**Kick-off: tracked bomb disposal robot**

Police and army bomb disposal teams need a radio-controlled tracked robot that goes up to a suspect object in their place, looks at it, carries it off or disrupts it. We plan 60 a year. The teams maintain their own equipment with hand tools.

**Getting there**
- Pass a 700 mm gap. Handling gear aside, be at most 1,000 mm long. With that gear lowered, be at most 1,000 mm high.
- Weigh at most 120 kg with batteries, for the van's ramp.
- Drive at 6 km/h on the flat, clear 50 mm obstacles, and climb ramps and stairs of 35 degrees.
- Take the teams' trailing stair stabiliser at the rear: two 12 mm bars, 262 mm apart.
- Run for two hours at an average of 200 W, outdoors in rain and mud.

**Handling**
- Lift 16 kg held 550 mm ahead of the vehicle, and 29 kg held close in.
- Drag 110 kg. A rope on any one towing point may pull with 1,080 N.
- Grip objects up to 220 mm wide, at any angle of roll, from the floor to a shelf 1,200 mm high.
- Carry two of the teams' recoilless water disruptors (22 mm barrels, about 1 kg each), ready to fire while the robot holds an object.

**Control and safety**
- Show the driver the way ahead and behind, the object in the grip, and the aim.
- Work with the existing console: control on 900 MHz, video on 2.4 GHz.
- One stop button on the robot cuts all motion and firing but leaves the video on. A held load must not drop when power fails.

**Upkeep**
- Charge closed and switched off, from the vans' 24 V, 10 A lead-acid chargers.
- Batteries, fuses, electronics and drive adjustments must be reachable without removing the handling gear.

**Design reasoning**

## What the loads come to

I budget 89 kg for the robot, but the pieces add up to about 102 kg by estimate, so I size the drive for 102.

- A 35 degree climb takes 102 × 9.81 × sin 35° = 574 N.
- Dragging 110 kg at a friction of 0.6 takes 647 N.
- The payloads weigh 157 N (16 kg) and 284 N (29 kg).

## Two arms at the rear of the deck

1. **Two arms, no turret.** One arm with exchangeable tools can't keep the disruptors ready while it holds something. The right arm therefore has a claw and the left one the disruptors. A turret would need a bearing for the arms' full tipping moment, and the tracks already turn the robot on the spot. The price is that sideways aim is set by driving.

2. **Shoulders 330 mm behind the middle axle.** The wrist pivot reaches 1,010 mm from the shoulder, and the grip lies 394 mm beyond it. A shoulder over the middle axle, with the same reach ahead, leaves 680 mm to the wrist. From a shoulder 345 mm up, a level claw would then stop near 1,025 mm, below the shelf.

3. **A telescope, not an elbow.** An elbow halfway along would carry 157 N × 0.9 m = 141 N m before the arm's own weight, which calls for another large gear out on the arm. A 360 mm telescope keeps its motor at the root.

## Tracks that tyres drive and tension

4. **Three stock pneumatic tyres a side inside each track.** Toothed drive wheels would need matching teeth in the belt and a separate tensioner. Here the inflated tyres tension an endless aramid ply and drive by friction. Twenty folded guides of 450 HB steel keep each track on.

5. **One 500 W gearmotor a side, with chains to all three axles.** The track's ply runs 129 mm from the axle. The climb takes 574 × 0.129 / 2 = 37 N m a side and the drag 42 N m. The motor gives 30 N m continuously and 60 at its peak, so both are short efforts. At peak, a chain on its 32.5 mm sprocket radius pulls 1,840 N, about a tenth of an 08B chain's breaking load. The axles stand 23 chain pitches (292.1 mm) apart, so the chains close on whole links.

## Holding 29 kg without current

6. **Shoulder: two self-locking 2,000 N actuators an arm.** Their lever is 105 mm with the arm down, 112 at 20 degrees and 30 at 106 degrees. That gives 419, 449 and 120 N m. Drawn in and level, 29 kg takes 284 N × 1.044 m = 297 N m. The 122 N m left equals 19 kg at the wrist pivot, more than the whole arm weighs. A chain on a sprocket of 50 mm radius would have to pull about 6 kN for the payload alone. Each cheek holds both the arm's pivot and an actuator's foot, so the thrust stays out of the deck.

7. **Crank pin: 12 mm 42CrMo4, bought quenched and tempered.** Each actuator pushes 26 mm outside the middle of its crank plate. 2,000 N × 26 mm / 170 mm³ = 306 MPa, which would bend mild steel; this bar yields at 750 or more.

8. **Arm: 50 × 55 × 3 box in 6061.** Where the welded crank plates end, 29 kg bends it with 284 N × 0.894 m / 9,520 mm³ = 27 MPa, low enough for weld-softened metal. The 35 × 4 sliding tube sees 55 MPa at the nose.

9. **Telescope: self-locking Tr16 × 4 screw, 1,200 N.** A sleeve stops the tube while the guides' centres are still 95 mm apart. At full reach 16 kg loads them with about 1,490 and 1,640 N, so friction at 0.2 takes 625 N. With the arm's weight and rougher friction I estimate up to 1,150 N.

10. **Wrist: self-locking worm gearmotor, 120 N m.** 29 kg in the level claw takes 284 N × 0.394 m = 112 N m, and the claw adds about 5. Two dowels in each wrist plate, 92 mm apart, take the reaction: 183 N m at the current limit is 1 kN a dowel.

11. **Endless roll.** The motor's 8 N m through 20 and 58 teeth gives about 20 N m after losses. Its 0.1 N m brake holds 0.1 × 250 × 2.9 = 72 N m at the claw. A slip ring feeds the grip motor.

12. **Parallel jaws on an M8 screw.** With 3,000 N at the crosshead, each jaw presses with 254 N closed and more when open. The screw's thrust goes into a needle bearing for each direction, not into the gearhead. The four pull links are phosphor bronze and run dry on stainless pins at 750 N / (6 × 3 mm) = 42 MPa. A life test must show their wear; if it is too fast, they need grease or thicker eyes. A 4 mm lip, screwed to each jaw's flank, reaches 10 mm past the pad under the load. The two lips pass each other 24 mm apart, so that the pads still meet. Half of 29 kg at a lip's end bends its root with 142 N × 14 mm / 16.7 mm³ = 119 MPa, little for 7075. With their screws the lips weigh about 22 g, which takes 0.1 of the wrist's last 3 N m.

## Batteries that gas, in a hull that must stay dry

13. **Two 12 V, 20 Ah blocks in their own tub.** 480 Wh / 200 W = 2.4 h. Inside the hull, charging gas would meet the contactor. The tub is welded into the front deck, shut off from the hull's air, and vented by 4 cm² below and 9.6 cm² under the lid. For traction batteries IEC 62485-3 asks 28 × 0.05 × 12 cells = 16.8 cm² per ampere of gassing current, so 4 cm² are enough up to 0.24 A. Before release the vans' chargers must be checked for that at the end of a charge; if they give more, the lower vents must grow, and above 9.6 / 16.8 = 0.57 A those under the lid too. A blind-mate plug connects it as the deck goes down.

14. **Stop circuit.** The button opens the supply of contactor, brakes, laser and firing box. Video and logic are fed ahead of the contactor.

15. **Cables.** All leads to arms and mast pass one deck connector into a junction box under the mast. Each arm's harness loops at its shoulder, follows the arm, and arches in a carrier to the wrist.

## Making 60 a year

At this volume I avoid tooling wherever plate and bar will do.

- **Hull:** 4 mm 5052 pan, laser-cut and folded four times, welded to 8 mm 6061 sides with milled pockets. It is welded upside down on a flat table, so both decks sit flat on its edges.
- **Cheeks, yokes, wrist and head plates:** laser-cut 6061, with holes reamed or tapped in jigs.
- **Root blocks, claw body, camera housing:** milled 6061, with bearing seats bored or reamed.
- **Fingers, jaws, lips, palms, roll spindle:** 7075.
- **Axles and gears:** 42CrMo4, turned; gears hobbed and hardened.
- **Tracks:** natural rubber pressed round the ply, the one large mould. It opens across the width, so the rivet recesses run out to the belt's edges.
- **Sliders, nose guides, chain shoes:** milled acetal.
- **Bought:** motors, actuators, wheels, chains, bearings, cameras, radio, connectors, batteries.

## Putting it together and getting back in

1. Weld and coat the hull; fit mounts and towing eyes.
2. Fit axle cartridges, motors, shoes and chains.
3. Fit the power plate and the bench-wired electronics box.
4. Close the hull with the rear panel and both decks.
5. Rivet the guides; work the tracks over deflated tyres, then inflate them.
6. Build the arms on the bench; pin them and their actuators to the cheeks.
7. Add junction box, mast and cameras, then the batteries.

A hatch between the arms opens on fuses and plugs. With the arms raised, the front deck lifts out for the electronics and front chains. The motor screws are turned from under the belly.

## Check against the brief

| Target | Verdict |
|---|---|
| 700 mm gap | Met: 630 over the track guides |
| Length 1,000 mm | Met: 864 over the tracks, about 890 with rear cable loops |
| Height 1,000 mm | Met: 880, mast up and camera level |
| 120 kg | About 102 by estimate; to be weighed |
| 6 km/h | Met: about 7 at 150 rpm |
| 50 mm clearance | Met: 65 at the belly, just under 60 at the screw heads |
| 35° ramps and stairs | Torque met for short climbs; grip on the ramp and stairs to be tested |
| Stabiliser | Met: 12.5 mm sockets, 262 apart |
| Two hours | Met with new, warm blocks: 2.4; missed once cold or age takes them below 2 / 2.4 = 83 % of their capacity. When that happens must be worked out from the maker's curves, and larger blocks fitted if it is too soon |
| Rain and mud | To be tested |
| 16 kg, 550 mm ahead | Strength met (shoulder at 157 × 1.404 = 220 of 419 N m, which leaves 20 kg at the wrist pivot for the arm's weight), 640 mm ahead with narrow objects and 620 at 220 mm wide; tipping, telescope friction and the hold of wet or muddy pads on smooth objects, which takes a friction of 157 / (2 × 254) = 0.31, to be tested |
| 29 kg close in | Shoulder met; wrist at 117 of 120 N m with the load's centre between the jaws, to be checked once claw and lips are weighed; smooth objects not met with wet or muddy pads, except on the lips with the claw pointing down, and grip on dry pads to be tested, as is tipping, with 284 × 0.422 = 120 N m about the front axle |
| Drag 110 kg | Torque met up to a friction of about 0.7, for short pulls; the tracks' grip on the ground to be tested |
| 1,080 N on a towing eye | Met by the eyes: an M10 DIN 580 eye is rated for 230 kg along its thread and 170 kg at 45 degrees, where an M8 eye's rating of about 100 kg falls short of the 110 asked; the 4 mm pan's bending under a slanting pull must be worked out, then tested, and the eyes need backing plates if it yields |
| 220 mm grip, any roll | Met: 250 mm, endless; 230 between the lips, which come off for objects that reach past the jaws |
| Floor to 1,200 mm | Met: pointing down, the claw grips 370 mm or more below a wrist pivot that comes down to 302 at full reach; at 1,200 the level claw grips 170 mm ahead of the tracks |
| Disruptors ready | Met: own arm |
| Views and radio | Six cameras and both antennas fitted; link to be tested |
| Stop; load held | Met on the flat: brakes and self-locking drives; on a 35 degree ramp the track brakes must hold 37 N m a side, which their specification doesn't state yet |
| Charging closed | Fused rear socket fitted; the chargers' current at the end of a charge to be checked against the vents |
| Upkeep | Met with the arms raised, using hex keys and spanners; if a fault leaves them lowered, they are in the way of the front deck. The robot therefore needs a fused service lead, not in the model yet, that feeds their actuators, only while its button is held, from a 24 V battery at the plugs under the hatch. A dead actuator would still need unpinning, with its arm propped; the teams are to be asked whether that counts as removing the gear |

Weak spots, of which the first and fourth are accepted:

- The robot is about 13 kg over my own budget.
- The wrist has almost no margin at 29 kg, and folds up only 10 degrees. If the weighed claw takes it past 120 N m, it needs a lighter claw or a stronger gearmotor.
- A smooth 29 kg object needs a pad friction of 284 / (2 × 254) = 0.56. Heavy things are better taken by a handle across the jaws' vee. Wet or muddy pads can't be trusted with the rest, so the jaws have lips at their tips, which carry the load from below while the claw points down; whether they slip under an object on flat ground is to be tested. The lips keep the pads off anything that reaches past the tips, so for such objects they are unscrewed before the robot sets out. A smooth 29 kg object of that kind stays a miss with wet or muddy pads until trials find a pad that holds it.
- On 35 degree stairs with 195 mm risers the step edges lie about 340 mm apart, so the 584 mm between the end axles sometimes spans only one. The stabiliser is needed there.
- Changing a track motor means lifting off the rear deck with arms and mast on it. The weight of that load must be worked out, to show whether a team can manage without a hoist.

The model still lacks the service lead, a stated holding torque for the track brakes, and pads that hold a smooth 29 kg object when wet or muddy.

design.py (build123d, millimetres) builds the pieces and their assembly, and ends with product, the parts list, where each made piece names the folder of its shop programs. Its other words: bodies: what moves as one, the first standing still; joins: how the copies of a body hold; joints: a tree, each at 0 in the pose drawn; stops: copies that meet at the end of a range; loops: pins that close a linkage; couples: gears, screws, belts and cables; rolls: how it runs on the floor; cables: drawn only; order: each copy with the way it comes from, and how far; show: about six seconds of the product at work; along: threaded on before the wire is fixed; yearly: how many are made in a year; spec: the ratings, loads, sizes and flows of such a product; drives: what moves each axis; tools: tool points with their payload; tolerances: datums, sizes and fits that matter, by piece. Part 1 of 5:

FILE: design.py
"""Tracked bomb disposal robot: six wheels in two tracks, a claw arm, a disruptor arm and a camera mast.

x is the robot's right, y forward, z up; the origin lies on the floor under the middle axle.
"""
import functools
import math

from build123d import *


UP, DOWN, RIGHT, LEFT, AHEAD, BACK = (0, 0, 1), (0, 0, -1), (1, 0, 0), (-1, 0, 0), (0, 1, 0), (0, -1, 0)
SIDES, THREE = (1, -1), (-1, 0, 1)
PITCH = {3: 0.5, 4: 0.7, 5: 0.8, 6: 1, 8: 1.25, 10: 1.5, 12: 1.75}
CLEAR = {3: 3.4, 4: 4.5, 5: 5.5, 6: 6.6, 8: 9, 10: 11, 12: 12.5}
CLOSE_M6 = 6.2  # reamed, for bolts that carry shear
STANDOFF_D = {3: 4.2, 4: 7.1, 6: 8.7}  # self-clinching
LEAD = 0.5  # lead-in chamfer of shafts and bores
SEATS = {"6204": 46.98, "7000": 25.98, "6806": 41.98, "6800": 18.99}  # housing bores, N7

# Hull
HULL_HALF, SIDE_T, PAN_T = 190, 8, 4
INNER_HALF = HULL_HALF - SIDE_T
REAR, FRONT, BELLY, HULL_TOP, HULL_BEVEL = -392, 360, 65, 263, 40
FLOOR = BELLY + PAN_T
PAN_FOLDS = [(REAR, HULL_TOP), (REAR, BELLY + HULL_BEVEL), (REAR + HULL_BEVEL, BELLY), (FRONT - HULL_BEVEL, BELLY),
             (FRONT, BELLY + HULL_BEVEL), (FRONT, HULL_TOP)]
GASKET_FREE, GASKET_T = 2.5, 2  # soft EPDM, squeezed by a fifth; faces of metal on metal are bedded in flange sealant
GASKET_BITE = (GASKET_FREE - GASKET_T) / 2
STOP_RING_D = 8  # round each screw in a gasket, so that it is tightened on metal
DECK_T, DECK_TAP, SEAM_Y, DECK_SEAM, LID_T = 6, 11.5, 16, 1, 3
DECK = HULL_TOP + DECK_T  # both decks sit on the hull's metal; it is welded upside down on a flat table
BAR, BAR_HOLES = 15, (-160, -62, 62, 160)  # cross bars
DECK_BARS = (REAR + PAN_T + BAR / 2, SEAM_Y - BAR / 2, SEAM_Y + BAR / 2, FRONT - PAN_T - BAR / 2)
LEDGE, REBATE_Z = 8, HULL_TOP - GASKET_T  # two ledges and the two front bars form the rebate of the front deck's gasket
OPENING_Y, OPENING_L = (DECK_BARS[2] + DECK_BARS[3]) / 2, DECK_BARS[3] - DECK_BARS[2] - BAR
REBATE_SCREWS = [(x, y - OPENING_Y) for y in DECK_BARS[2:] for x in BAR_HOLES]
STRIP_W, STRIP_L, STRIP_T, STRIP_Y, STRIP_HOLES = 12, 314, 4, 158, (-151, -50, 50, 151)
EDGE_X, EDGE_SCREWS = HULL_HALF - SIDE_T / 2, [-345] + [SEAM_Y + s * STRIP_Y + y for s in SIDES for y in STRIP_HOLES]
DECK_SCREWS = [(s * EDGE_X, y) for s in SIDES for y in EDGE_SCREWS] + [(x, y) for y in DECK_BARS for x in BAR_HOLES]
RAIL, RAIL_AT, RAIL_HOLES = (25, 120, 6), (45, 50), (0, 50)
HATCH_Y, HATCH, HATCH_LID = -132, (84, 200), (116, 232)  # between the arms, over fuses, plugs and the rear chain adjusters
HATCH_SCREWS = [(s * 50, k * 54) for s in SIDES for k in range(-2, 3)] + [(0, s * 108) for s in SIDES]
PANEL_Z, PANEL_OPENING, PANEL = 172, (150, 56), (180, 84)
PANEL_SCREWS = [(s * x, t * 35) for x in (28, 83) for s in SIDES for t in SIDES]
MOUNT_X, MOUNT_Z, MOUNT, MOUNT_SCREWS = 131, 251, (44, 24, 38), [(-13, -12), (13, -12)]
REAR_EYES = [(s * MOUNT_X, z) for s in SIDES for z in (203, 150)]
FRONT_EYES = [(s * MOUNT_X, 203) for s in SIDES]
VENT_AT, VENT_OUT = (130, REAR + HULL_BEVEL / 2, BELLY + HULL_BEVEL / 2), (0, -1, -1)
SPEAKER_Z, SPEAKER_SCREWS = 185, [(s * 28, t * 28) for s in SIDES for t in SIDES]
BUFFER_AT, FRONT_CAMERA_Y = (158, 217), 329
BREAKER_KNOB, BREAKER_DEPTH, BREAKER_STUD_X, BREAKER_SCREWS = 33, 40, 12, [(s * 18, t * 18) for s in SIDES for t in SIDES]  # on the rear panel
CHARGE_AT, ARMING_AT = (-52, 8), (52, 8)  # on the rear panel
DECK_PLUG, DECK_SOCKET_H, DECK_SOCKET_SCREWS = (71, 43, 30), 9, [(s * 44, 0) for s in SIDES]  # under the junction box
SIDE_POCKETS = {(130, 96): [(-248, -206), (-162, -44), (44, 126), (166, 248)],
                (218, 52): [(-372, -206), (-162, 30), (54, 90), (114, 340)]}  # by row's middle and height

# Running gear; lengths along an axle count outward from the hull's side
CHAIN_PITCH, ROLLER_D, LINK_H, SPROCKET_TEETH, TOOTH_W, SPROCKET_L = 12.7, 8.5, 11, 16, 7.2, 21  # ISO 606 08B-1
SPROCKET_R = CHAIN_PITCH / 2 / math.sin(math.pi / SPROCKET_TEETH)
AXLE_LINKS, MOTOR_LINKS = 23, 12
AXLE_PITCH = AXLE_LINKS * CHAIN_PITCH
AXLES = {"rear": -AXLE_PITCH, "middle": 0, "front": AXLE_PITCH}
MOTOR_Y = AXLES["rear"] + MOTOR_LINKS * CHAIN_PITCH
TYRE_D, TYRE_W, RIM_D, TRACK_X = 250, 104, 104, 260
TRACK_W, BELT_T, LUG_H, LUGS, RIVET_SPAN = 100, 6, 9, 40, 56
BELT_R = TYRE_D / 2 + BELT_T
AXLE_Z = BELT_R + LUG_H
CARCASS_T, CARCASS_W, CARCASS_COVER = 1.2, 97, 3
RIVET_D, RIVET_HEAD, RIVET_RECESS = 5, (15, 1.4), (16, 2)  # the heads lie 0.6 under the belt's driving face
GUIDE_T, GUIDE_BEND, GUIDE_W, GUIDE_HALF, GUIDE_FLARE, GUIDE_LEG = 2, 4, 22, 54, 1, 44  # they meet a sidewall after 2, and the deck only after 14
GUIDE_FOLDS = [(GUIDE_HALF + GUIDE_FLARE, -GUIDE_LEG), (GUIDE_HALF, GUIDE_T), (-GUIDE_HALF, GUIDE_T), (-GUIDE_HALF - GUIDE_FLARE, -GUIDE_LEG)]
AXLE_D, SEAL_D, KEY = 20, 25, 6
SPACER_SLOT = (AXLE_D / 2 + 2.8, 6.35)  # cut with a 1/4 inch broach, clear of the key
CARTRIDGE_IN, CARTRIDGE_OUT, CARTRIDGE_PILOT, CARTRIDGE_FLANGE, CARTRIDGE_PCD = -14, 47, 55, 8, 68
INNER_BEARING, OUTER_BEARING, AXLE_BEARING_W, AXLE_COLLAR = CARTRIDGE_IN, 26, 14, (40, 48)
HUB_L, HUB_FACE, HUB_D, HUB_FLANGE, WHEEL_PCD, RIM_T = 29, 20, 36, 80, 64, 4
OUTER_ROW, INNER_ROW = CARTRIDGE_IN - SPROCKET_L, CARTRIDGE_IN - 2 * SPROCKET_L
AXLE_KEYS = {36: OUTER_ROW, 20: AXLE_COLLAR[1] + 14}  # length and middle of each DIN 6885 key
MOTOR_FACE, BRACKET_T, BRACKET_W, BRACKET_SCREW_X, BRACKET_SCREWS = 120, 4, 130, 25, (-48, 48)  # turned from under the belly
MOTOR_PAD, NUT_STRIP = (32, 25, 12), (16, 114, 8)
BRACKET_Z, BRACKET_FOLDS, BRACKET_SHOULDER, BRACKET_TOP_W = FLOOR + MOTOR_PAD[2], [(0, 111), (0, 0), (40, 0)], 20, 90
SHOE, SHOE_REACH, SHOE_SCREWS, SHOE_SPACER_T = (30, 17, 12), 23.5, (-8, 8), 20  # chain tensioners
SHOE_FOLDS, SHOE_BRACKET_W, SHOE_SLOT, SHOE_BOLTS, NUT_PLATE = [(0, 59), (0, 0), (32, 0)], 34, (20, 50), (-8, 8), (34, 6, 14)
SHOE_SOLE = SPROCKET_R - LINK_H / 2 - SHOE[2]
SHOES = {"rear": (-184, AXLE_Z + SHOE_SOLE - BRACKET_T, SHOE_SLOT[1]),
         "front": (AXLE_PITCH / 2, AXLE_Z - SHOE_SOLE, SHOE_SLOT[0])}  # y, z, and how high the screws stand in the slots
MOTOR_SCREWS = [(s * 36, t * 36) for s in SIDES for t in SIDES]

# Battery tub: it hangs in the front deck, shut off from the hull's air, and breathes through the belly and under its lid
BATTERY, BATTERY_Y, TERMINAL_X, TERMINAL_H, FUSE_REACH, HOLD_BAR = (181, 77, 167), 43.5, 70, 3, 24, (56, 20, 5)
TUB_Y, TUB_INSIDE, TUB_T, TUB_FLOOR_T, TUB_GAP, COAMING = 212, (184, 167), 2, 3, 4, 20
TUB = (TUB_INSIDE[0] + 2 * TUB_T, TUB_INSIDE[1] + 2 * TUB_T)
TUB_Z = FLOOR + TUB_GAP + TUB_FLOOR_T
TUB_H = DECK + COAMING - TUB_Z
TUB_FOLDS = [(-TUB_INSIDE[1] / 2, 0), (-TUB_INSIDE[1] / 2, TUB_INSIDE[0] / 2), (TUB_INSIDE[1] / 2, TUB_INSIDE[0] / 2), (TUB_INSIDE[1] / 2, 0)]
LOW_VENTS, LOW_VENT_D, HIGH_VENT = [(s * x, 0) for s in SIDES for x in (15, 29, 43, 57)], 8, (160, 3)  # 4 and 9.6 cm2; IEC 62485-3 asks 16.8 per ampere of gassing current, so the chargers are to be checked
TUB_SEAL, TUB_SEAL_W, TUB_POSTS = (176, 36, 6), 10, (-71, 0, 71)
TUB_LID_T, TUB_LID_SKIRT, TUB_LID_GAPS, TUB_LID_SCREW = 1.5, 16, (1.5, 4), (60, -10)
TUB_LID = (TUB[0] + 2 * TUB_LID_GAPS[0], TUB[1] + 2 * TUB_LID_GAPS[1])
BATTERY_PLUG, BATTERY_NOSE, BATTERY_PLUG_Z, BATTERY_STUDS, LEAD_HOLES = (26, 40, 50), (14, 30, 18), 100, (-30, 30), (15, 35)
BATTERY_PLUG_X = -(TUB[0] + BATTERY_PLUG[0]) / 2

# Electrics inside the hull
POWER_PLATE, POWER_Y, POWER_STUDS = (224, 162, 6), 11, [(s * 100, t * 69) for s in SIDES for t in SIDES]
POWER_UNITS = {"Track amplifier": ((116, 88, 35), (-12, -33), 0), "Contactor": ((40, 44, 70), (-58, 44), 0),
               "Radio": ((70, 50, 24), (27, 47), 0), "Converter": ((50, 36, 22), (86, 0), 90)}  # size, place, turn
FUSE_BLOCK, FUSE_Y, HANGER_T, HANGER_W, HANGER_DROP, HANGER_SCREW_X, UNIT_FOOT = (50, 24, 30), -212, 2, 30, 43, 66, 6
HANGER_FOLDS = [(74, 0), (43, 0), (43, -HANGER_DROP), (-43, -HANGER_DROP), (-43, 0), (-74, 0)]
MAIN_D, CLIP_X, CLIP_Z, FLOOR_CLIPS = 7, 14, 10, (-150, -250)  # the 16 mm2 leads and their clamps
BOX_Y, BOX_Z, BOX_BARS, BOX_T, BOX_W, BOX_L, BOX_H = 38, 195, (4, 63), 2, 340, 160, 44
BOX_FOLDS = [(-BOX_L / 2, BOX_H + BOX_T), (-BOX_L / 2, 0), (BOX_L / 2, 0), (BOX_L / 2, BOX_H + BOX_T)]
BOX_COVER_FOLDS = [(-BOX_W / 2, 0), (-148, 0), (-148, BOX_H), (148, BOX_H), (148, 0), (BOX_W / 2, 0)]
BOARD_X, PORT_X, BOX_PORT_Z, BOX_PORT_D, SOCKET_DEPTH, BOX_PLUG_L = 96, 46, 25, 28, 8, 48
BOARD, BOARD_HOLES, STANDOFF_H = (90, 130, 1.6), [(s * 40, t * 60) for s in SIDES for t in SIDES], 10
SUPPLY_PLUG, BUS_PLUG, PLUG_H = (-3.5, 56), (-38, 33.5), 7  # on every board
CONTROLLER_PLUGS = {"Bus": (38, 26.5), "Radio": (-28, 6), "Amplifier": (-14, 6), "Camera": (28, 6), "Stop button": (-8, -53), "Arming key": (16, -53),
                    "Contactor": (-32, -40), "Left brake": (-16, -40), "Right brake": (0, -40), "Lamp": (16, -40), "Laser": (32, -40),
                    "Roll brake": (0, -1), "Firing box": (-36, -11)}
BRIDGE_X, BRIDGE_YS, MOTOR_PLUG, POSITION_PLUG = 20, (8, -18, -44), (13, 0), (8, -11)  # a bridge's plugs lie outward of it
PORT_Y, PORT_Z = BOX_Y - BOX_L / 2, BOX_Z + BOX_PORT_Z

# Arms; in an arm's frame y runs along it from the shoulder and z is square to it
ARM_X, SHOULDER_Y, SHOULDER_Z, SHOULDER_RANGE = 133, -330, 345, (-3, 106)
ARM_W, ARM_H, ARM_WALL, ARM_CORNER, ARM_END = 50, 55, 3, 4, 520
CRANK_T, CRANK_LOW, CRANK_PIN, CRANK_PIN_D = 6, -20, (80, 79), 12
CHEEK_IN, CHEEK_T, PIVOT_D, BUSH_D = 33, 10, 16, 20
CHEEK_SCREWS = (-20, 16, 170, 323)  # the front one holds down the lug of the actuator's foot, and its head clears the cross bar
ACTUATOR_X, ACTUATOR_FOOT, EYE_W = 54, (330, -51), 21.4
HOUSING_END, ACTUATOR_NOSE, ROD_L = 132, 258, 238  # at full stroke 55 of the rod stay in its tube
PIVOT_CAP_D, PIVOT_CAP_H, PIVOT_CAP_PCD = 38, 15, 31.5
ROOT_HALF, ROOT_TOP, ROOT_SCREWS = 22, 75, [(-12, 68), (12, 68)]
ROOT_SHIM_T = 0.5  # the block goes into its welded fork with 1 of play, which a shim each side takes up
ROOT_W = ARM_W - 2 * ROOT_SHIM_T
ARM_MODULE, ARM_TEETH, GEAR_L = 1.5, 30, 16
ARM_MOTOR_Z = ARM_MODULE * ARM_TEETH
COVER_DEPTH, COVER_SCREWS = 26, [(s * 20, ARM_MOTOR_Z / 2) for s in SIDES]
TUBE_D, TUBE_WALL, TUBE_L, TUBE_START, STROKE = 35, 4, 575, 30, 360
SLIDER_L, SLEEVE_L, NOSE_GUIDE_L, HOME_Y, SCREW_BEARING_W = 40, 60, 30, 8, 8
SLIDER_PLAY, NOSE_GUIDE_PLAY = 0.8, 0.5  # in drawn tube to EN 754-8, whose bore holds 0.3 each way
COLLAR, COLLAR_FRONT, COLLAR_SCREWS = (60, 38, 65), 8, [(-15, -19), (-15, 19)]
COLLAR_TOP_SCREWS = [(s * 14, -7) for s in SIDES]
CARRIER_FOOT, CARRIER_D = 436, 16  # its screws lie beyond the slider's travel
HARNESS_D, HARNESS_X, HARNESS_Z, TIES = 8, 29.5, 10, (182, 350)

# Wrist; its frame has the pitch axis at the origin
WRIST_AHEAD, WRIST_UP, WRIST_HALF, WRIST_PLATE_T = 45, 10, 22, 5
WRIST_REAR, WRIST_FRONT, WRIST_TOP, WRIST_BOTTOM, WRIST_R = -167, 36, 73, -33, 48
WORM_CASE_R, WORM_Z, WORM_TAIL, WRIST_PLUG = 44, 50, -136, (-141, 44)
WRIST_SCREWS = [(s * 26, z) for s in SIDES for z in (26, 56)]
WRIST_DOWELS, WRIST_DOWEL_DEPTH, PIN_CLOSE = [(0, -32), (0, 60)], 9, 6.03  # they carry the motor's reaction, 1 kN each at its peak
TUBE_BOLTS, TUBE_BLOCK_L = (-86, -54), 50
END_BLOCK, END_BLOCK_Z, END_BLOCK_SCREWS = (14, 44), 49, (-15, 15)
ROOF_T, ROOF_SCREWS, ROOF_PORT = 2, (-20, 20), -144
ROOF_FOLDS = [(WRIST_R - 1, 0), (WRIST_FRONT - 1, WRIST_TOP), (WRIST_REAR, WRIST_TOP)]
YOKE_HALF, YOKE_T, YOKE_PCD, YOKE_PILOT = 28, 6, 25, 12

# Claw; y runs along it from the pitch axis
CLAW_REAR, CLAW_L, CLAW_LOW, CLAW_HIGH, CLAW_FLANGE, CAP_L, CAP_WALL = 54, 97, -34, 57, 4, 18, 6.5
CLAW_FACE = CLAW_REAR + CLAW_L
CLAW_SCREWS = [(y, z) for y in (80, 132) for z in (-26, 51)]
CLAW_END_SCREWS, CAP_PINS = [(s * 23, z) for s in SIDES for z in (-29, 52)], [(s * 24, 27) for s in SIDES]
CLAW_GLAND, CLAW_CAMERA_Y, FOOT_SPAN = (63, 22), 112, 36
WIRING_POCKET, SLIP_RING_FEET, SENSOR_SCREWS = (46, 26, 16), [(s * 17, 0) for s in SIDES], [(s * 8, 0) for s in SIDES]
ROLL_BEARINGS, ROLL_TEETH, PINION_TEETH, ROLL_FACE, ROLL_GEAR_L = (94, CLAW_FACE - 7), 58, 20, 10, 11  # module 1
PINION_L, PINION_BORE, JOURNAL_D, JOURNAL_L, PINION_BUSH_D = 15.5, 7.98, 14, 5, 16
ROLL_MOTOR_Z, ROLL_MOTOR_WALL = (ROLL_TEETH + PINION_TEETH) / 2, 3
PALM_Y, PALM_GAP, PALM_T, PALM_SCREWS = CLAW_FACE + CAP_L + 1, 17, 5, [(-6, 11), (6, 11)]
PALM_WINDOWS = [(26, 19, 12), (48, 27, 32), (66, 42, 48)]  # middle and slant
SPINDLE_D, SPINDLE_HEAD, SPINDLE_L, SPINDLE_WALL, SPINDLE_BORE, FORK_L, FORK_HALF, DRIVE_PIN_R = 30, 44, 81, 6, 10, 21, 19, 18.5
GRIP_MOTOR_D, GRIP_MOTOR_FACE, GRIP_MOTOR_L, GRIP_DIMPLES = 22, -25.5, 84, -4
GRIP_SCREW_D, GRIP_THREAD, GRIP_COLLAR, GRIP_SOCKET, GRIP_SEAL = 8, (0.5, 41.5), (20, 3), (4, 7), (14, 4)
THRUST_T, THRUST_PLAY, THRUST_RING_L, THRUST_SCREW_R = 4, 0.1, 8, 6.7  # a needle bearing each side of the screw's collar
GRIP_COLLAR_Z = -SPINDLE_WALL - THRUST_T - GRIP_COLLAR[1]
THRUST_RING_Z = GRIP_COLLAR_Z - THRUST_PLAY - THRUST_T - THRUST_RING_L / 2
FINGER_PIVOT, LINK_SPAN, FINGER_L, FINGER_T, PIN_D = (52, PALM_Y + 58), 28, 125, 8, 6
PIN_TIGHT, PIN_FREE = 5.98, 6.1
FINGER_CRANK, FINGER_CRANK_ANGLE, PULL_L, PULL_T, CROSSHEAD_HALF, CROSSHEAD_L = 24, 70, 35, 3, 36, 14
JAW_L, JAW_T, JAW_FACE, JAW_OPENING = 70, 24, 9, 250
PAD_T, PAD_START, PAD_GROOVES, VEE_Y, VEE_HALF, VEE_DEPTH = 4, 12, (18, 24), 41, 13, 6
LIP_T, LIP_REACH, LIP_SCREWS = 4, 10, [(0.5, 60), (5.5, 32)]  # the reach counts from the pad's face

# Disruptor head
HEAD_TOP, SADDLES, SADDLE_T, SADDLE_SCREW_Z = 118, (12, -92), 20, 109
HEAD_HOLES, HEAD_HOLE_R = (-66, 73), 24
FIRING_BOX, FIRING_Y, FIRING_Z, FIRING_SCREWS = (50, 68, 26), -40, 113, (-22, 22)
BARREL_X, BARREL_Z, BARREL_D, BREECH, MUZZLE, CLAMP_TOP = 17, 140, 22, -255, 210, 18
SIGHT_T, SIGHT_W, SIGHT_Z, SIGHT_SCREWS = 4, 76, 170, (-30, 30)  # the sights' bracket stands between the two barrel clamps
SIGHT_FOLDS = [(-YOKE_HALF - YOKE_T, SADDLE_SCREW_Z - 9), (-YOKE_HALF - YOKE_T, SIGHT_Z - SIGHT_T), (24, SIGHT_Z - SIGHT_T)]
LASER_Y, SIGHT_Y, SIGHT_RISER = -26, -66, (45, 15, 22)

# Mast and camera head
MAST_Y, JUNCTION, JUNCTION_WALL, JUNCTION_LID_T = SHOULDER_Y, (120, 90, 117), 4, 6
JUNCTION_SCREWS = [(s * 49, t * 33) for s in SIDES for t in SIDES]
REAR_GLANDS = [(34, 31), (-34, 31), (34, 76), (-34, 76)]
FRONT_GLANDS, SMALL_GLANDS = [(34, 26), (-34, 26), (34, 94), (-34, 94)], [(12, 62), (-12, 62)]
STOP_BUTTON_Z = 53  # it faces rearward, away from arms and muzzles
MAST_Z = DECK + JUNCTION[2] + JUNCTION_LID_T
MAST_D, MAST_WALL, MAST_L, MAST_SLIT = 35, 2.4, 267, (4, 130)
FOOT_D, FOOT_H, FOOT_FLANGE, FOOT_PCD = 46, 32, (72, 6), 58
FOOT_SLIT, FOOT_EAR, FOOT_SCREWS = 2, 28.5, (15, 26)  # on the front of the foot
POLE_D, POLE_WALL, POLE_L, POLE_TOP, POLE_CAP_H = 30, 2, 250, 710, 10
POLE_TRAVEL, POLE_PIN_Z, POLE_SLOT_W = 51, 470, 5.2
LAMP_Z, LAMP_H = 624, 70
CLAMP_T, CLAMP_EAR, CLAMP_HALF, CLAMP_ZS, BRACKET_REACH = 10, 30, 10, (545, 577), 75
MAST_BRACKETS = {"camera": (440, 180), "control": (497, 0), "video": (511, -90)}  # height and heading
BASE, BASE_PLATE_T, BASE_WALL = (110, 50, 43), 4, 4
BASE_SCREWS = [(s * 50.5, t * 20.5) for s in SIDES for t in SIDES]
UPRIGHT, UPRIGHT_IN, UPRIGHT_WALL, UPRIGHT_SCREWS = (25, 50, 104), 28, 4, [(13, -12), (13, 12)]
UPRIGHT_LID_SCREWS = [(s * 21.5, z) for s in SIDES for z in (8, 94)]
TILT_Z, TILT_SCREW, TILT_BORE, THIN_LID_T = 80, 13.5, 18, 2
CAMERA, CAMERA_LOW, VISOR = (54, 116, 56), -29, 10
BEZEL = (44, 32, 5)
CAMERA_SCREWS = [(s * 24, t * 45) for s in SIDES for t in SIDES]

ARMS = {"claw": (1, 20, STROKE, -25, (-112, 10)), "tool": (-1, 16, 70, -16, (-108, 12))}
FINGER_ANGLE, PAN = 5, -25
APPROACH = 400

AL, AL_SHEET, AL_HARD = "aluminium 6061-T6", "aluminium 5052-H32", "aluminium 7075-T6"
POWDER, ANODISED, BRIGHT, RUBBER, STEEL = "#18181a paint", "#1f1f22 anodised", "aluminium", "black rubber", "stainless steel"
STANDING, HANGING = (Align.CENTER, Align.CENTER, Align.MIN), (Align.CENTER, Align.CENTER, Align.MAX)
ACROSS = Plane(origin=(0, 0, 0), x_dir=LEFT, z_dir=AHEAD)  # sketches that are extruded forward
PIECES = {}


def made(name, material, finish, **facts):
    """Enters a made piece in the parts list."""
    PIECES[name] = {"folder": name.lower().replace(" ", "_"), "material": material, "finish": finish, **facts}
    return functools.cache


def bought(name, article, finish, **facts):
    """Enters a bought piece in the parts list."""
    PIECES[name] = {"bought": article, "finish": finish, **facts}
    return functools.cache


def threads(points, out, d, depth, pitch=None, male=False):
    return [{"male": male, "d": d, "pitch": pitch or PITCH[d], "from": list(p), "to": list(Vector(p) - Vector(out) * depth)} for p in points]


# Features


def polar(radius, degrees):
    return radius * math.cos(math.radians(degrees)), radius * math.sin(math.radians(degrees))


def circle_of(count, diameter, z=0, start=45):
    return [(*polar(diameter / 2, start + 360 * k / count), z) for k in range(count)]


def facing(point, out):
    """The place at a point whose z axis points along out; its x axis points up where it can."""
    return Plane(origin=point, x_dir=RIGHT if out[2] else UP, z_dir=out).location


def outline(corners):
    """A polygon of (u, v) or (u, v, radius) corners."""
    Polygon(*[c[:2] for c in corners], align=None)
    for u, v, radius in (c for c in corners if len(c) == 3):
        fillet(vertices().sort_by_distance((u, v, 0))[0], radius)


def half_section(steps):
    """The section of a turned piece from (diameter, z) corners."""
    outline([(d / 2, *rest) for d, *rest in steps])


def folded(folds, t, radius=None):
    """The section of a strip, bent at that inside radius, or at t; the metal lies to the left of the folds."""
    inside, outside = (radius or t,), ((radius or t) + t,)
    ways = [(Vector(b) - Vector(a)).normalized() for a, b in zip(folds, folds[1:])]
    under, over = [], []
    for corner, a, b in zip(folds, ways[:1] + ways, ways + ways[-1:]):
        far = Vector(corner) + Vector(UP).cross(a + b) * (t / (1 + a.dot(b)))
        radii = ((), ()) if a is b else (outside, inside) if a.cross(b).Z > 0 else (inside, outside)
        under.append((*corner, *radii[0]))
        over.append((far.X, far.Y, *radii[1]))
    outline(under + over[::-1])


def gear_teeth(module, teeth, backlash=0.12):
    """The face of a 20 degree spur gear with a tooth on +x."""
    pitch_r = module * teeth / 2
    base, root, tip = pitch_r * math.cos(math.radians(20)), pitch_r - 1.25 * module, pitch_r + module

    def involute(r):
        angle = math.acos(min(base / r, 1))
        return math.tan(angle) - angle

    start = max(base, root)
    radii = [start + (tip - start) * k / 2 for k in range(3)]
    flank = [(r, math.degrees((math.pi * module / 2 - backlash) / (2 * pitch_r) + involute(pitch_r) - involute(r))) for r in radii]
    with BuildSketch() as face:
        with BuildLine():
            for middle in (360 * k / teeth for k in range(teeth)):
                for s in SIDES:
                    ThreePointArc(*[polar(r, middle + s * half) for r, half in flank])
                    if root < base:
                        Line(polar(root, middle + s * flank[0][1]), polar(base, middle + s * flank[0][1]))
                CenterArc((0, 0), tip, middle - flank[-1][1], 2 * flank[-1][1])
                CenterArc((0, 0), root, middle + flank[0][1], 360 / teeth - 2 * flank[0][1])
        make_face()
    return face.sketch


def hub_fillet(d):
    """Rounds the corner between a gear and its hub, against cracks in the quench."""
    rims = edges().filter_by(GeomType.CIRCLE).filter_by(lambda rim: abs(rim.radius - d / 2) < 0.01)
    fillet(rims.sort_by(Axis.Z)[-1], 0.8)


def boss(points, out, d, height):
    with Locations(*[facing(p, out) for p in points]):
        Cylinder(d / 2, height, align=STANDING)


def drill(points, out, d, depth, sink=0):
    """Holes in the face that looks along out; sink is the diameter of a 90 degree countersink."""
    with Locations(*[facing(p, out) for p in points]):
        Cylinder(d / 2, depth, align=HANGING, mode=Mode.SUBTRACT)
        if sink:
            Cone(d / 2, sink / 2, (sink - d) / 2, align=HANGING, mode=Mode.SUBTRACT)


def seat(points, out, d, depth):
    """Bores with a lead-in."""
    drill(points, out, d, depth, d + 2 * LEAD)


def countersink(points, out, screw, depth):
    """Holes for ISO 10642 screws."""
    drill(points, out, CLEAR[screw], depth, 2.24 * screw)


def tap(points, out, d, depth):
    """Blind threads; the core runs three pitches deeper."""
    drill(points, out, d, depth)
    drill(points, out, d - PITCH[d], depth + 3 * PITCH[d])


def ring(outside, bore, length):
    with BuildPart() as piece:
        Cylinder(outside / 2, length, align=STANDING)
        Hole(bore / 2)
    return piece.part


def plate(size, t, holes, d, corner=4):
    """A rectangular plate on z = 0 with screw holes."""
    with BuildPart() as piece:
        with BuildSketch():
            RectangleRounded(size[0], size[1], corner)
            with Locations(*holes):
                Circle(d / 2, mode=Mode.SUBTRACT)
        extrude(amount=t)
    return piece.part


# Hull


def floor_studs():
    return [(x, POWER_Y + y) for x, y in POWER_STUDS] + [(0, y) for y in FLOOR_CLIPS] + [(BATTERY_PLUG_X, TUB_Y + y) for y in BATTERY_STUDS]


def motor_feet(s):
    return [(s * (MOTOR_FACE + BRACKET_SCREW_X), MOTOR_Y + y) for y in BRACKET_SCREWS]


@made("Belly pan", AL_SHEET, POWDER)
def make_belly_pan():
    with BuildPart() as pan:
        with BuildSketch(Plane.YZ):
            folded(PAN_FOLDS, PAN_T)
        extrude(amount=INNER_HALF, both=True)
        with BuildSketch(ACROSS.offset(REAR)), Locations((0, PANEL_Z)):
            RectangleRounded(*PANEL_OPENING, 8)
        extrude(amount=PAN_T, mode=Mode.SUBTRACT)
        drill([(x, REAR, PANEL_Z + z) for x, z in PANEL_SCREWS], BACK, 4, PAN_T)
        drill([(x, REAR, z) for x, z in REAR_EYES], BACK, CLEAR[10], PAN_T)
        drill([(s * MOUNT_X + x, REAR, MOUNT_Z + z) for s in SIDES for x, z in MOUNT_SCREWS], BACK, CLEAR[5], PAN_T)
        drill([VENT_AT], VENT_OUT, 12, PAN_T)
        drill([(x, FRONT, z) for x, z in FRONT_EYES], AHEAD, CLEAR[10], PAN_T)
        grille = [(0, 0)] + [p[:2] for p in circle_of(6, 22) + circle_of(12, 44)]
        drill([(x, FRONT, SPEAKER_Z + z) for x, z in grille + SPEAKER_SCREWS], AHEAD, CLEAR[4], PAN_T)
        drill([(*p, FLOOR) for p in floor_studs()], UP, 6, PAN_T)
        drill([(*p, FLOOR) for s in SIDES for p in motor_feet(s)], UP, CLEAR[8], PAN_T)
        drill([(x, TUB_Y + y, FLOOR) for x, y in LOW_VENTS], UP, LOW_VENT_D, PAN_T)
    return pan.part


@made("Right hull side", AL, POWDER)
def make_right_hull_side():
    with BuildPart() as side:
        with BuildSketch(Plane.YZ):
            outline([PAN_FOLDS[0], *[(*c, 2 * PAN_T) for c in PAN_FOLDS[1:-1]], PAN_FOLDS[-1]])
        extrude(amount=SIDE_T)
        with BuildSketch(Plane.YZ):  # pockets on the inside
            for (z, height), row in SIDE_POCKETS.items():
                for back, front in row:
                    with Locations(((back + front) / 2, z)):
                        RectangleRounded(front - back, height, 12)
        extrude(amount=SIDE_T - 3.5, mode=Mode.SUBTRACT)
        for y in AXLES.values():
            drill([(SIDE_T, y, AXLE_Z)], RIGHT, CARTRIDGE_PILOT, SIDE_T)
            drill([(SIDE_T, y + u, AXLE_Z + v) for u, v, _ in circle_of(4, CARTRIDGE_PCD)], RIGHT, 6, SIDE_T)
        for (y, z, rise), d in zip(SHOES.values(), (CLEAR[6], 6)):
            drill([(SIDE_T, y + u, z + rise) for u in SHOE_BOLTS], RIGHT, d, SIDE_T)
        tap([(SIDE_T / 2, y, HULL_TOP) for y in EDGE_SCREWS], UP, 4, DECK_TAP)
    return side.part


@made("Left hull side", AL, POWDER)
def make_left_hull_side():
    with BuildPart() as side:
        mirror(make_right_hull_side(), Plane.YZ)
    return side.part


@made("Cross bar", AL, POWDER)
def make_cross_bar():
    with BuildPart() as bar:
        Box(2 * INNER_HALF, BAR, BAR)
        tap([(x, 0, BAR / 2) for x in BAR_HOLES], UP, 4, DECK_TAP)
    return bar.part


@made("Gasket ledge", AL, POWDER)
def make_gasket_ledge():
    with BuildPart() as ledge:
        Box(LEDGE, OPENING_L, LEDGE)
    return ledge.part


def deck_plate(end):
    """The deck from the seam over the middle axle to that end of the hull."""
    half, seam = HULL_HALF + 2, SEAM_Y + math.copysign(DECK_SEAM / 2, end)
    with BuildPart() as deck:
        with BuildSketch():
            corners = [(-half, seam), (half, seam), (half, end, 4), (-half, end, 4)]
            outline(corners if end > 0 else corners[::-1])
        extrude(amount=-DECK_T)
        drill([(x, y, 0) for x, y in DECK_SCREWS if (y - SEAM_Y) * end > 0], UP, CLEAR[4], DECK_T)
    return deck.part


@made("Rear deck", AL, POWDER)
def make_rear_deck():
    """Bedded in sealant; it comes off, with arms and mast on it, only to change a motor."""
    with BuildPart() as deck:
        add(deck_plate(REAR))
        with BuildSketch():
            with Locations((0, MAST_Y)):
                RectangleRounded(DECK_PLUG[0] + 1, DECK_PLUG[1] + 1, 6)
            with Locations((0, HATCH_Y)):
                RectangleRounded(*HATCH, 8)
        extrude(amount=-DECK_T, mode=Mode.SUBTRACT)
        drill([(x, HATCH_Y + y, 0) for x, y in HATCH_SCREWS] + [(s * HANGER_SCREW_X, FUSE_Y, 0) for s in SIDES], UP, 4, DECK_T)
        drill([(x, SHOULDER_Y + y, 0) for x in cheek_middles() for y in CHEEK_SCREWS], UP, CLEAR[6], DECK_T)
        drill([(x, MAST_Y + y, 0) for x, y in JUNCTION_SCREWS], UP, 6, DECK_T)
        drill([(x, MAST_Y + y, 0) for x, y in DECK_SOCKET_SCREWS], UP, 4, DECK_T)
    return deck.part


@made("Front deck", AL, POWDER)
def make_front_deck():
    """Lifts out with the battery tub, arms and mast staying in place, for the electronics box, power units and front chains."""
    with BuildPart() as deck:
        add(deck_plate(FRONT))
        with BuildSketch(), Locations((0, TUB_Y)):
            RectangleRounded(TUB[0], TUB[1] + 0.6, 2 * TUB_T)  # each half of the tub is pushed home to its side, and their seams take up the scatter
        extrude(amount=-DECK_T, mode=Mode.SUBTRACT)
        drill([(s * RAIL_AT[0], RAIL_AT[1] + y, 0) for s in SIDES for y in RAIL_HOLES], UP, 4, DECK_T)
        drill([(*BUFFER_AT, 0)], UP, 6, DECK_T)
        drill([(0, FRONT_CAMERA_Y, 0)], UP, CLEAR[12], DECK_T)
    return deck.part


def cheek_middles():
    return [s * ARM_X + t * (CHEEK_IN + CHEEK_T / 2) for s in SIDES for t in SIDES]


@made("Deck gasket", "rubber EPDM", RUBBER)
def make_deck_gasket():
    return frame_gasket((2 * INNER_HALF - 1, OPENING_L + 2 * BAR - 0.6), (2 * (INNER_HALF - LEDGE), OPENING_L), REBATE_SCREWS, 3)


@made("Hatch lid", AL_SHEET, POWDER)
def make_hatch_lid():
    return plate(HATCH_LID, LID_T, HATCH_SCREWS, CLEAR[4], 8)


def frame_gasket(size, opening, screws, corner):
    with BuildPart() as gasket:
        add(plate(size, GASKET_FREE, screws, STOP_RING_D - 0.2, corner))  # the holes grip their stop rings
        with BuildSketch():
            RectangleRounded(*opening, 8)
        extrude(amount=GASKET_FREE, mode=Mode.SUBTRACT)
    return gasket.part


@made("Hatch gasket", "rubber EPDM", RUBBER)
def make_hatch_gasket():
    return frame_gasket(HATCH_LID, HATCH, HATCH_SCREWS, 8)


@made("Panel gasket", "rubber EPDM", RUBBER)
def make_panel_gasket():
    return frame_gasket(PANEL, PANEL_OPENING, PANEL_SCREWS, 6)


@made("Rear panel", AL_SHEET, POWDER)
def make_rear_panel():
    with BuildPart() as panel:
        add(plate(PANEL, LID_T, PANEL_SCREWS + BREAKER_SCREWS, CLEAR[4], 6))
        Hole(BREAKER_KNOB / 2 + 0.5)
        drill([(*p, LID_T) for p in (CHARGE_AT, ARMING_AT)], UP, 16.4, LID_T)
    return panel.part


@made("Edge strip", AL, BRIGHT)
def make_edge_strip():
    with BuildPart() as strip:
        Box(STRIP_W, STRIP_L, STRIP_T)
        drill([(0, y, STRIP_T / 2) for y in STRIP_HOLES], UP, CLEAR[4], STRIP_T)
    return strip.part


@made("Accessory bar", AL, BRIGHT)
def make_accessory_bar():
    with BuildPart() as rail:
        Box(*RAIL)
        countersink([(0, y, RAIL[2] / 2) for y in RAIL_HOLES], UP, 4, RAIL[2])
        drill([(0, y, RAIL[2] / 2) for y in (-50, -25, 25)], UP, 6, RAIL[2])
    return rail.part


@made("Stabiliser mount", AL, BRIGHT)
def make_stabiliser_mount():
    width, depth, height = MOUNT
    with BuildPart() as mount:
        with BuildSketch(ACROSS):
            RectangleRounded(width, height, 5)
        extrude(amount=-depth)
        seat([(0, -depth, 0)], BACK, 12.5, depth)  # socket of the stair stabiliser
        drill([(width / 2, -depth / 2, 0)], RIGHT, CLEAR[6], width)
        tap([(x, 0, z) for x, z in MOUNT_SCREWS], AHEAD, 5, 10)
    return mount.part


# Running gear


def along_track(fraction):
    """The place on the belt's outer face at that share of its length, in the frame of the middle axle."""
    half = 2 * AXLE_PITCH + math.pi * BELT_R
    lap, run = divmod(fraction * 2 * half, half)
    bend = math.degrees(max(run - 2 * AXLE_PITCH, 0) / BELT_R)
    return Rot(0, 0, 180 * lap) * Pos(0, min(run - AXLE_PITCH, AXLE_PITCH)) * Rot(0, 0, bend) * Plane.YZ.offset(BELT_R).location


def guide_places():
    return [along_track((k + 0.5) / LUGS) for k in range(0, LUGS, 2)]


def moulded_track():
    with BuildPart() as lug:
        with BuildSketch(Plane.XZ):
            outline([(-10, -1), (10, -1), (7, LUG_H), (-7, LUG_H)])
        extrude(amount=TRACK_W / 2, both=True)
    width, depth = RIVET_RECESS
    with BuildPart() as recesses:  # each runs out to its edge of the belt, the way the mould opens
        with BuildSketch(Plane.XY.offset(depth - BELT_T)):
            for s in SIDES:
                SlotCenterPoint((0, s * TRACK_W / 2), (0, s * RIVET_SPAN / 2), width)
        extrude(amount=-2 * depth)
    with BuildPart() as track:
        with BuildSketch():
            SlotCenterToCenter(2 * AXLE_PITCH, 2 * BELT_R, rotation=90)
            SlotCenterToCenter(2 * AXLE_PITCH, TYRE_D, rotation=90, mode=Mode.SUBTRACT)
        extrude(amount=TRACK_W / 2, both=True)
        with Locations(*[along_track(k / LUGS) for k in range(LUGS)]):
            add(lug.part)
        with Locations(*guide_places()):
            add(recesses.part, mode=Mode.SUBTRACT)
    return track.part


def woven_carcass():
    """The endless ply inside the belt; it stands on one edge in the mould."""
    middle = TYRE_D + 2 * CARCASS_COVER + CARCASS_T
    with BuildPart() as ply:
        with BuildSketch(Plane.XY.offset(-TRACK_W / 2)):
            SlotCenterToCenter(2 * AXLE_PITCH, middle + CARCASS_T, rotation=90)
            SlotCenterToCenter(2 * AXLE_PITCH, middle - CARCASS_T, rotation=90, mode=Mode.SUBTRACT)
        extrude(amount=CARCASS_W)
    return ply.part


def rivet_holes():
    with Locations(*[place * Pos(0, s * RIVET_SPAN / 2, 1) for place in guide_places() for s in SIDES]):
        Cylinder(RIVET_D / 2, BELT_T + 2, align=HANGING, mode=Mode.SUBTRACT)


def drilled_track():
    """Rubber and carcass as one, as the jig drills them."""
    with BuildPart() as track:
        add(moulded_track())
        rivet_holes()
    return track.part


@made("Track", "rubber NR", RUBBER)
def make_track():
    # Inflated to 2 bar, the tyres would be 260 across; the carcass holds them to 250, which tensions each run to about 750 N
    with BuildPart() as track:
        add(drilled_track())
        add(woven_carcass(), mode=Mode.SUBTRACT)
    return track.part


@made("Track guide", "wear steel 450 HB", POWDER)
def make_track_guide():
    tip_r = 9
    with BuildPart() as guide:
        with BuildSketch(Plane.YZ):
            folded(GUIDE_FOLDS, GUIDE_T, GUIDE_BEND)
        extrude(amount=GUIDE_W / 2, both=True)
        for tip, root in (GUIDE_FOLDS[:2], GUIDE_FOLDS[:1:-1]):
            leg = Vector(0, *root) - Vector(0, *tip)
            with BuildSketch(Plane(origin=(0, *tip), x_dir=RIGHT, z_dir=Vector(RIGHT).cross(leg))):
                Rectangle(2 * GUIDE_W, 2 * tip_r)
                RectangleRounded(GUIDE_W, GUIDE_LEG, tip_r, align=(Align.CENTER, Align.MIN), mode=Mode.SUBTRACT)
                with Locations((0, 19)):
                    SlotOverall(27, 9, rotation=90)
            extrude(amount=2 * GUIDE_T, both=True, mode=Mode.SUBTRACT)
        drill([(0, s * RIVET_SPAN / 2, GUIDE_T) for s in SIDES], UP, RIVET_D + 0.2, GUIDE_T)
    return guide.part


@made("Axle cartridge", AL, ANODISED)
def make_axle_cartridge():
    pilot, inner, outer = CARTRIDGE_PILOT - 0.05, CARTRIDGE_IN, CARTRIDGE_OUT
    with BuildPart() as cartridge:
        with BuildSketch(Plane.XZ):
            half_section([(42, inner), (pilot - 2, inner), (pilot, inner + 1), (pilot, 0), (79, 0), (79, CARTRIDGE_FLANGE),
                          (55, CARTRIDGE_FLANGE), (55, outer - 1), (53, outer), (42, outer)])
        revolve(axis=Axis.Z)
        seat([(0, 0, inner)], DOWN, SEATS["6204"], AXLE_BEARING_W + 0.2)
        seat([(0, 0, outer)], UP, SEATS["6204"], outer - OUTER_BEARING)  # also takes the lip seal
        drill(circle_of(4, CARTRIDGE_PCD, CARTRIDGE_FLANGE), UP, CLEAR[6], CARTRIDGE_FLANGE)
    return cartridge.part


@made("Axle", "alloy steel 42CrMo4", "zinc steel")
def make_axle():
    inner, outer, hub_seat = INNER_ROW + 0.5, AXLE_COLLAR[1] + HUB_L - 0.5, AXLE_D - 0.04
    with BuildPart() as axle:
        with BuildSketch(Plane.XZ):
            half_section([(0, inner), (AXLE_D - 2, inner), (AXLE_D, inner + 1), (AXLE_D, AXLE_COLLAR[0]), (SEAL_D, AXLE_COLLAR[0]),
                          (SEAL_D, AXLE_COLLAR[1] - 1), (SEAL_D - 1, AXLE_COLLAR[1]), (hub_seat, AXLE_COLLAR[1]),
                          (hub_seat, outer - 1), (hub_seat - 2, outer), (0, outer)])
        revolve(axis=Axis.Z)
        with BuildSketch(Plane.YZ.offset(AXLE_D / 2 - 3.5)):
            for length, middle in AXLE_KEYS.items():
                with Locations((0, middle)):
                    SlotOverall(length, KEY, rotation=90)
        extrude(amount=KEY, mode=Mode.SUBTRACT)
        tap([(0, 0, inner)], DOWN, 8, 16)
        tap([(0, 0, outer)], UP, 8, 16)
    return axle.part


@made("Bearing spacer", AL, BRIGHT)
def make_bearing_spacer():
    return ring(26, AXLE_D + 0.5, OUTER_BEARING - INNER_BEARING - AXLE_BEARING_W)


@made("Sprocket spacer", AL, BRIGHT)
def make_sprocket_spacer():
    """Centred on the axle and slotted for its key; the nose meets only the bearing's inner ring."""
    bore = AXLE_D + 0.1
    with BuildPart() as spacer:
        with BuildSketch(Plane.XZ):
            half_section([(bore, 0), (32, 0), (32, SPROCKET_L - 1), (27.5, SPROCKET_L - 1), (27.5, SPROCKET_L), (bore + 2 * LEAD, SPROCKET_L),
                          (bore, SPROCKET_L - LEAD)])
        revolve(axis=Axis.Z)
        Box(*SPACER_SLOT, SPROCKET_L, align=(Align.MIN, Align.CENTER, Align.MIN), mode=Mode.SUBTRACT)
    return spacer.part


@made("Wheel hub", AL, ANODISED)
def make_wheel_hub():
    pilot = HUB_D - 0.1
    with BuildPart() as hub:
        with BuildSketch(Plane.XZ):
            half_section([(AXLE_D, LEAD), (AXLE_D + 2 * LEAD, 0), (HUB_D, 0), (HUB_D, HUB_FACE - 12), (HUB_FLANGE, HUB_FACE - 12), (HUB_FLANGE, HUB_FACE),
                          (pilot, HUB_FACE), (pilot, HUB_L - 1), (pilot - 2, HUB_L), (AXLE_D, HUB_L)])
        revolve(axis=Axis.Z)
        Box(AXLE_D / 2 + 2.8, KEY, HUB_L, align=(Align.MIN, Align.CENTER, Align.MIN), mode=Mode.SUBTRACT)
        drill(circle_of(4, WHEEL_PCD, HUB_FACE), UP, 8, 12)
    return hub.part


@made("Motor bracket", "mild steel S235", "zinc steel")
def make_motor_bracket():
    with BuildPart() as bracket:
        with BuildSketch(Plane.YZ):
            folded(BRACKET_FOLDS, BRACKET_T)
        extrude(amount=BRACKET_W / 2, both=True)
        with BuildSketch(Plane.XZ):
            half = [(BRACKET_W / 2, 0), (BRACKET_W / 2, BRACKET_SHOULDER, 10), (BRACKET_TOP_W / 2, BRACKET_FOLDS[0][1], 10)]
            outline(half + [(-x, *rest) for x, *rest in half[::-1]])
        extrude(amount=BRACKET_W, both=True, mode=Mode.INTERSECT)
        drill([(0, 0, AXLE_Z - BRACKET_Z)], BACK, 40.4, BRACKET_T)
        drill([(x, 0, AXLE_Z - BRACKET_Z + z) for x, z in MOTOR_SCREWS], BACK, CLEAR[6], BRACKET_T)
        with BuildSketch(), Locations(*[(along, BRACKET_SCREW_X) for along in BRACKET_SCREWS]):
            SlotOverall(18, CLEAR[8])  # chain tension
        extrude(amount=BRACKET_T, mode=Mode.SUBTRACT)
    return bracket.part


@made("Motor pad", AL, POWDER)
def make_motor_pad():
    with BuildPart() as pad:
        Box(*MOTOR_PAD, align=STANDING)
        Hole(CLEAR[8] / 2)
    return pad.part


@made("Nut strip", "mild steel S235", "zinc steel")
def make_nut_strip():
    """Takes both screws of a motor's foot, so nothing is held from inside while the motor is levered forward through the hatch."""
    with BuildPart() as strip:
        Box(*NUT_STRIP, align=STANDING)
        drill([(0, y, 0) for y in BRACKET_SCREWS], DOWN, 8, NUT_STRIP[2])
    return strip.part


@made("Shoe bracket", "mild steel S235", "zinc steel")
def make_shoe_bracket():
    """Its slots move the shoe 30 into the chain's run, which takes up 1 % of wear."""
    low, high = SHOE_SLOT
    with BuildPart() as bracket:
        with BuildSketch(Plane.YZ):
            folded(SHOE_FOLDS, BRACKET_T)
        extrude(amount=SHOE_BRACKET_W / 2, both=True)
        with BuildSketch(ACROSS), Locations(*[(u, (low + high) / 2) for u in SHOE_BOLTS]):
            SlotCenterToCenter(high - low, CLEAR[6], rotation=90)
        extrude(amount=BRACKET_T, mode=Mode.SUBTRACT)
        drill([(x, SHOE_REACH, BRACKET_T) for x in SHOE_SCREWS], UP, CLEAR[4], BRACKET_T)
    return bracket.part


@made("Tension shoe", "acetal (POM)", "white plastic")
def make_tension_shoe():
    length, width, height = SHOE
    with BuildPart() as shoe:
        with BuildSketch(ACROSS):
            outline([(-length / 2, 0), (length / 2, 0), (length / 2, height - 5), (0, height + 1.5, 17), (-length / 2, height - 5)])
        extrude(amount=width / 2, both=True)
        drill([(x, 0, 0) for x in SHOE_SCREWS], DOWN, 4, height)
    return shoe.part


@made("Shoe spacer", AL, BRIGHT)
def make_shoe_spacer():
    with BuildPart() as spacer:
        Box(SHOE_BRACKET_W, SHOE_SPACER_T, SHOE_SPACER_T)
        drill([(u, SHOE_SPACER_T / 2, 0) for u in SHOE_BOLTS], AHEAD, CLEAR[6], SHOE_SPACER_T)
    return spacer.part


@made("Shoe nut plate", "mild steel S235", "zinc steel")
def make_shoe_nut_plate():
    with BuildPart() as nut:
        Box(*NUT_PLATE)
        drill([(u, NUT_PLATE[1] / 2, 0) for u in SHOE_BOLTS], AHEAD, 6, NUT_PLATE[1])
    return nut.part

# Electrics


@made("Right tub wall", AL_SHEET, POWDER)
def make_right_tub_wall():
    """x runs up from the tub's floor, and z outward from the seams."""
    screw_out, screw_up = TUB_LID_SCREW
    with BuildPart() as wall:
        with BuildSketch(Plane.YZ):
            folded(TUB_FOLDS, TUB_T)
        extrude(amount=TUB_H)
        with Locations((TUB_H, 0, 0)):
            Box(2 * HIGH_VENT[1], TUB[1], HIGH_VENT[0], mode=Mode.SUBTRACT)
        drill([(TUB_H + screw_up, TUB[1] / 2, screw_out)], AHEAD, STANDOFF_D[4], TUB[1])
    return wall.part


@made("Left tub wall", AL_SHEET, POWDER)
def make_left_tub_wall():
    low = BATTERY_PLUG_Z - TUB_Z
    with BuildPart() as wall:
        add(make_right_tub_wall())
        drill([(low + z, 0, TUB[0] / 2) for z in LEAD_HOLES], UP, MAIN_D + 5, TUB_T)
        drill([(low + BATTERY_PLUG[2] / 2, y, TUB[0] / 2) for y in BATTERY_STUDS], UP, 6, TUB_T)
    return wall.part


@made("Tub floor", AL_SHEET, POWDER)
def make_tub_floor():
    with BuildPart() as floor:
        add(plate(TUB, TUB_FLOOR_T, LOW_VENTS, LOW_VENT_D, 2 * TUB_T))
        drill([(x, 0, 0) for x in TUB_POSTS], DOWN, STANDOFF_D[6], TUB_FLOOR_T)
    return floor.part


@made("Tub seal", "foam", RUBBER)
def make_tub_seal():
    """Closed-cell EPDM sponge round the low vents, squeezed by a third between tub and belly."""
    length, width, free = TUB_SEAL
    with BuildPart() as seal:
        with BuildSketch():
            SlotOverall(length, width)
            SlotOverall(length - 2 * TUB_SEAL_W, width - 2 * TUB_SEAL_W, mode=Mode.SUBTRACT)
        extrude(amount=free)
    return seal.part


@made("Battery lid", AL_SHEET, POWDER)
def make_battery_lid():
    """Sheds rain over the tub's rim like the lid of a shoe box; gas leaves behind its front and rear skirts."""
    with BuildPart() as lid:
        for plane, (span, length) in ((Plane.XZ, TUB_LID), (Plane.YZ, TUB_LID[::-1])):
            with BuildSketch(plane):
                folded([(-span / 2, -TUB_LID_SKIRT), (-span / 2, 0), (span / 2, 0), (span / 2, -TUB_LID_SKIRT)], TUB_LID_T)
            extrude(amount=length / 2 - TUB_LID_T, both=True)
        for s in SIDES:
            drill(tub_lid_screws(s, TUB_LID[1] / 2 + TUB_LID_T), (0, s, 0), CLEAR[4], TUB_LID_T)
    return lid.part


def tub_lid_screws(s, y):
    return [(t * TUB_LID_SCREW[0], s * y, TUB_LID_SCREW[1]) for t in SIDES]


@made("Battery bar", AL, BRIGHT)
def make_battery_bar():
    with BuildPart() as bar:
        Box(*HOLD_BAR)
        Hole(CLEAR[6] / 2)
    return bar.part


def unit_screws(z):
    return [tuple((Pos(*place) * Rot(0, 0, turn) * Pos(s * (size[0] / 2 + UNIT_FOOT), 0, z)).position)
            for size, place, turn in POWER_UNITS.values() for s in SIDES]


@made("Power plate", AL_SHEET, BRIGHT)
def make_power_plate():
    with BuildPart() as carrier:
        add(plate(POWER_PLATE, POWER_PLATE[2], POWER_STUDS, CLEAR[6], 8))
        drill(unit_screws(POWER_PLATE[2]), UP, 4, POWER_PLATE[2])
    return carrier.part


@made("Fuse hanger", AL_SHEET, BRIGHT)
def make_fuse_hanger():
    with BuildPart() as hanger:
        with BuildSketch(Plane.YZ):
            folded(HANGER_FOLDS, HANGER_T)
        extrude(amount=HANGER_W / 2, both=True)
        drill([(0, s * HANGER_SCREW_X, 0) for s in SIDES], UP, CLEAR[4], HANGER_T)
        drill([(0, s * (FUSE_BLOCK[0] / 2 + UNIT_FOOT), -HANGER_DROP) for s in SIDES], UP, CLEAR[4], HANGER_T)
    return hanger.part


@made("Electronics tray", AL_SHEET, BRIGHT)
def make_electronics_tray():
    with BuildPart() as tray:
        with BuildSketch(Plane.YZ):
            folded(BOX_FOLDS, BOX_T)
        extrude(amount=BOX_W / 2, both=True)
        fillet(tray.edges().filter_by(Axis.Y).group_by(Axis.Z)[-1], 3)
        drill([(k * PORT_X, -BOX_L / 2, BOX_PORT_Z) for k in THREE], BACK, BOX_PORT_D + 0.3, BOX_T)
        drill([(k * BOARD_X + u, v, BOX_T) for k in THREE for u, v in BOARD_HOLES], UP, STANDOFF_D[3], BOX_T)
        drill([(x, y, BOX_T) for x in BAR_HOLES[::3] for y in BOX_BARS], UP, CLEAR[5], BOX_T)
    return tray.part


@made("Electronics cover", AL_SHEET, BRIGHT)
def make_electronics_cover():
    with BuildPart() as cover:
        with BuildSketch(Plane.YZ):
            folded(BOX_COVER_FOLDS, BOX_T)
        extrude(amount=BOX_L / 2 - 2 * BOX_T - 0.5, both=True)
        drill([(x, y, BOX_T) for x in BOX_BARS for y in BAR_HOLES[::3]], UP, CLEAR[5], BOX_T)
    return cover.part


@made("Controller board", "FR4", "green plastic")
def make_controller_board():
    return plate(BOARD, BOARD[2], BOARD_HOLES, 3.2, 3)


@made("Joint driver board", "FR4", "green plastic")
def make_joint_driver_board():
    return plate(BOARD, BOARD[2], BOARD_HOLES, 3.2, 3)


# Shoulders and telescopes


@made("Shoulder cheek", AL, ANODISED)
def make_shoulder_cheek():
    base, (foot_y, foot_z) = DECK - SHOULDER_Z, ACTUATOR_FOOT
    with BuildPart() as cheek:
        with BuildSketch(Plane.YZ):
            outline([(-30, base), (foot_y + 15, base), (foot_y + 15, foot_z + 15, 13), (foot_y - 15, foot_z + 15, 13),
                     (foot_y - 15, base + 17, 3), (60, base + 17, 20), (30, base + 45, 20), (30, 30, 29), (-30, 30, 29)])
        extrude(amount=CHEEK_T / 2, both=True)
        drill([(CHEEK_T / 2, 0, 0)], RIGHT, BUSH_D, CHEEK_T)
        drill([(CHEEK_T / 2, foot_y, foot_z)], RIGHT, CRANK_PIN_D, CHEEK_T)
        tap([(0, y, base) for y in CHEEK_SCREWS], DOWN, 6, 11.5)
        drill([(CHEEK_T / 2, u, v) for u, v, _ in circle_of(3, PIVOT_CAP_PCD, start=90)], RIGHT, 3, CHEEK_T)
    return cheek.part


@made("Pivot cap", AL, ANODISED)
def make_pivot_cap():
    """Keeps grit out of the shoulder's bush."""
    with BuildPart() as cap:
        Cylinder(PIVOT_CAP_D / 2, PIVOT_CAP_H, align=STANDING)
        drill([(0, 0, 0)], DOWN, 25.5, PIVOT_CAP_H - 1.5)
        drill(circle_of(3, PIVOT_CAP_PCD, start=0), DOWN, CLEAR[3], PIVOT_CAP_H)
    return cap.part


@made("Outer arm", AL, POWDER)
def make_outer_arm():
    with BuildPart() as arm:
        with BuildSketch(ACROSS.offset(ROOT_HALF)):
            RectangleRounded(ARM_W, ARM_H, ARM_CORNER)
            RectangleRounded(ARM_W - 2 * ARM_WALL, ARM_H - 2 * ARM_WALL, ARM_CORNER - ARM_WALL, mode=Mode.SUBTRACT)
        extrude(amount=ARM_END - ROOT_HALF)
        drill([(ARM_W / 2, ARM_END + y, z) for y, z in COLLAR_SCREWS], RIGHT, 4.2, ARM_W)
        drill([(x, ARM_END + y, ARM_H / 2) for x, y in COLLAR_TOP_SCREWS], UP, 4.2, ARM_WALL)
        drill([(s * 16, CARRIER_FOOT, ARM_H / 2) for s in SIDES], UP, 3, ARM_WALL)
    return arm.part
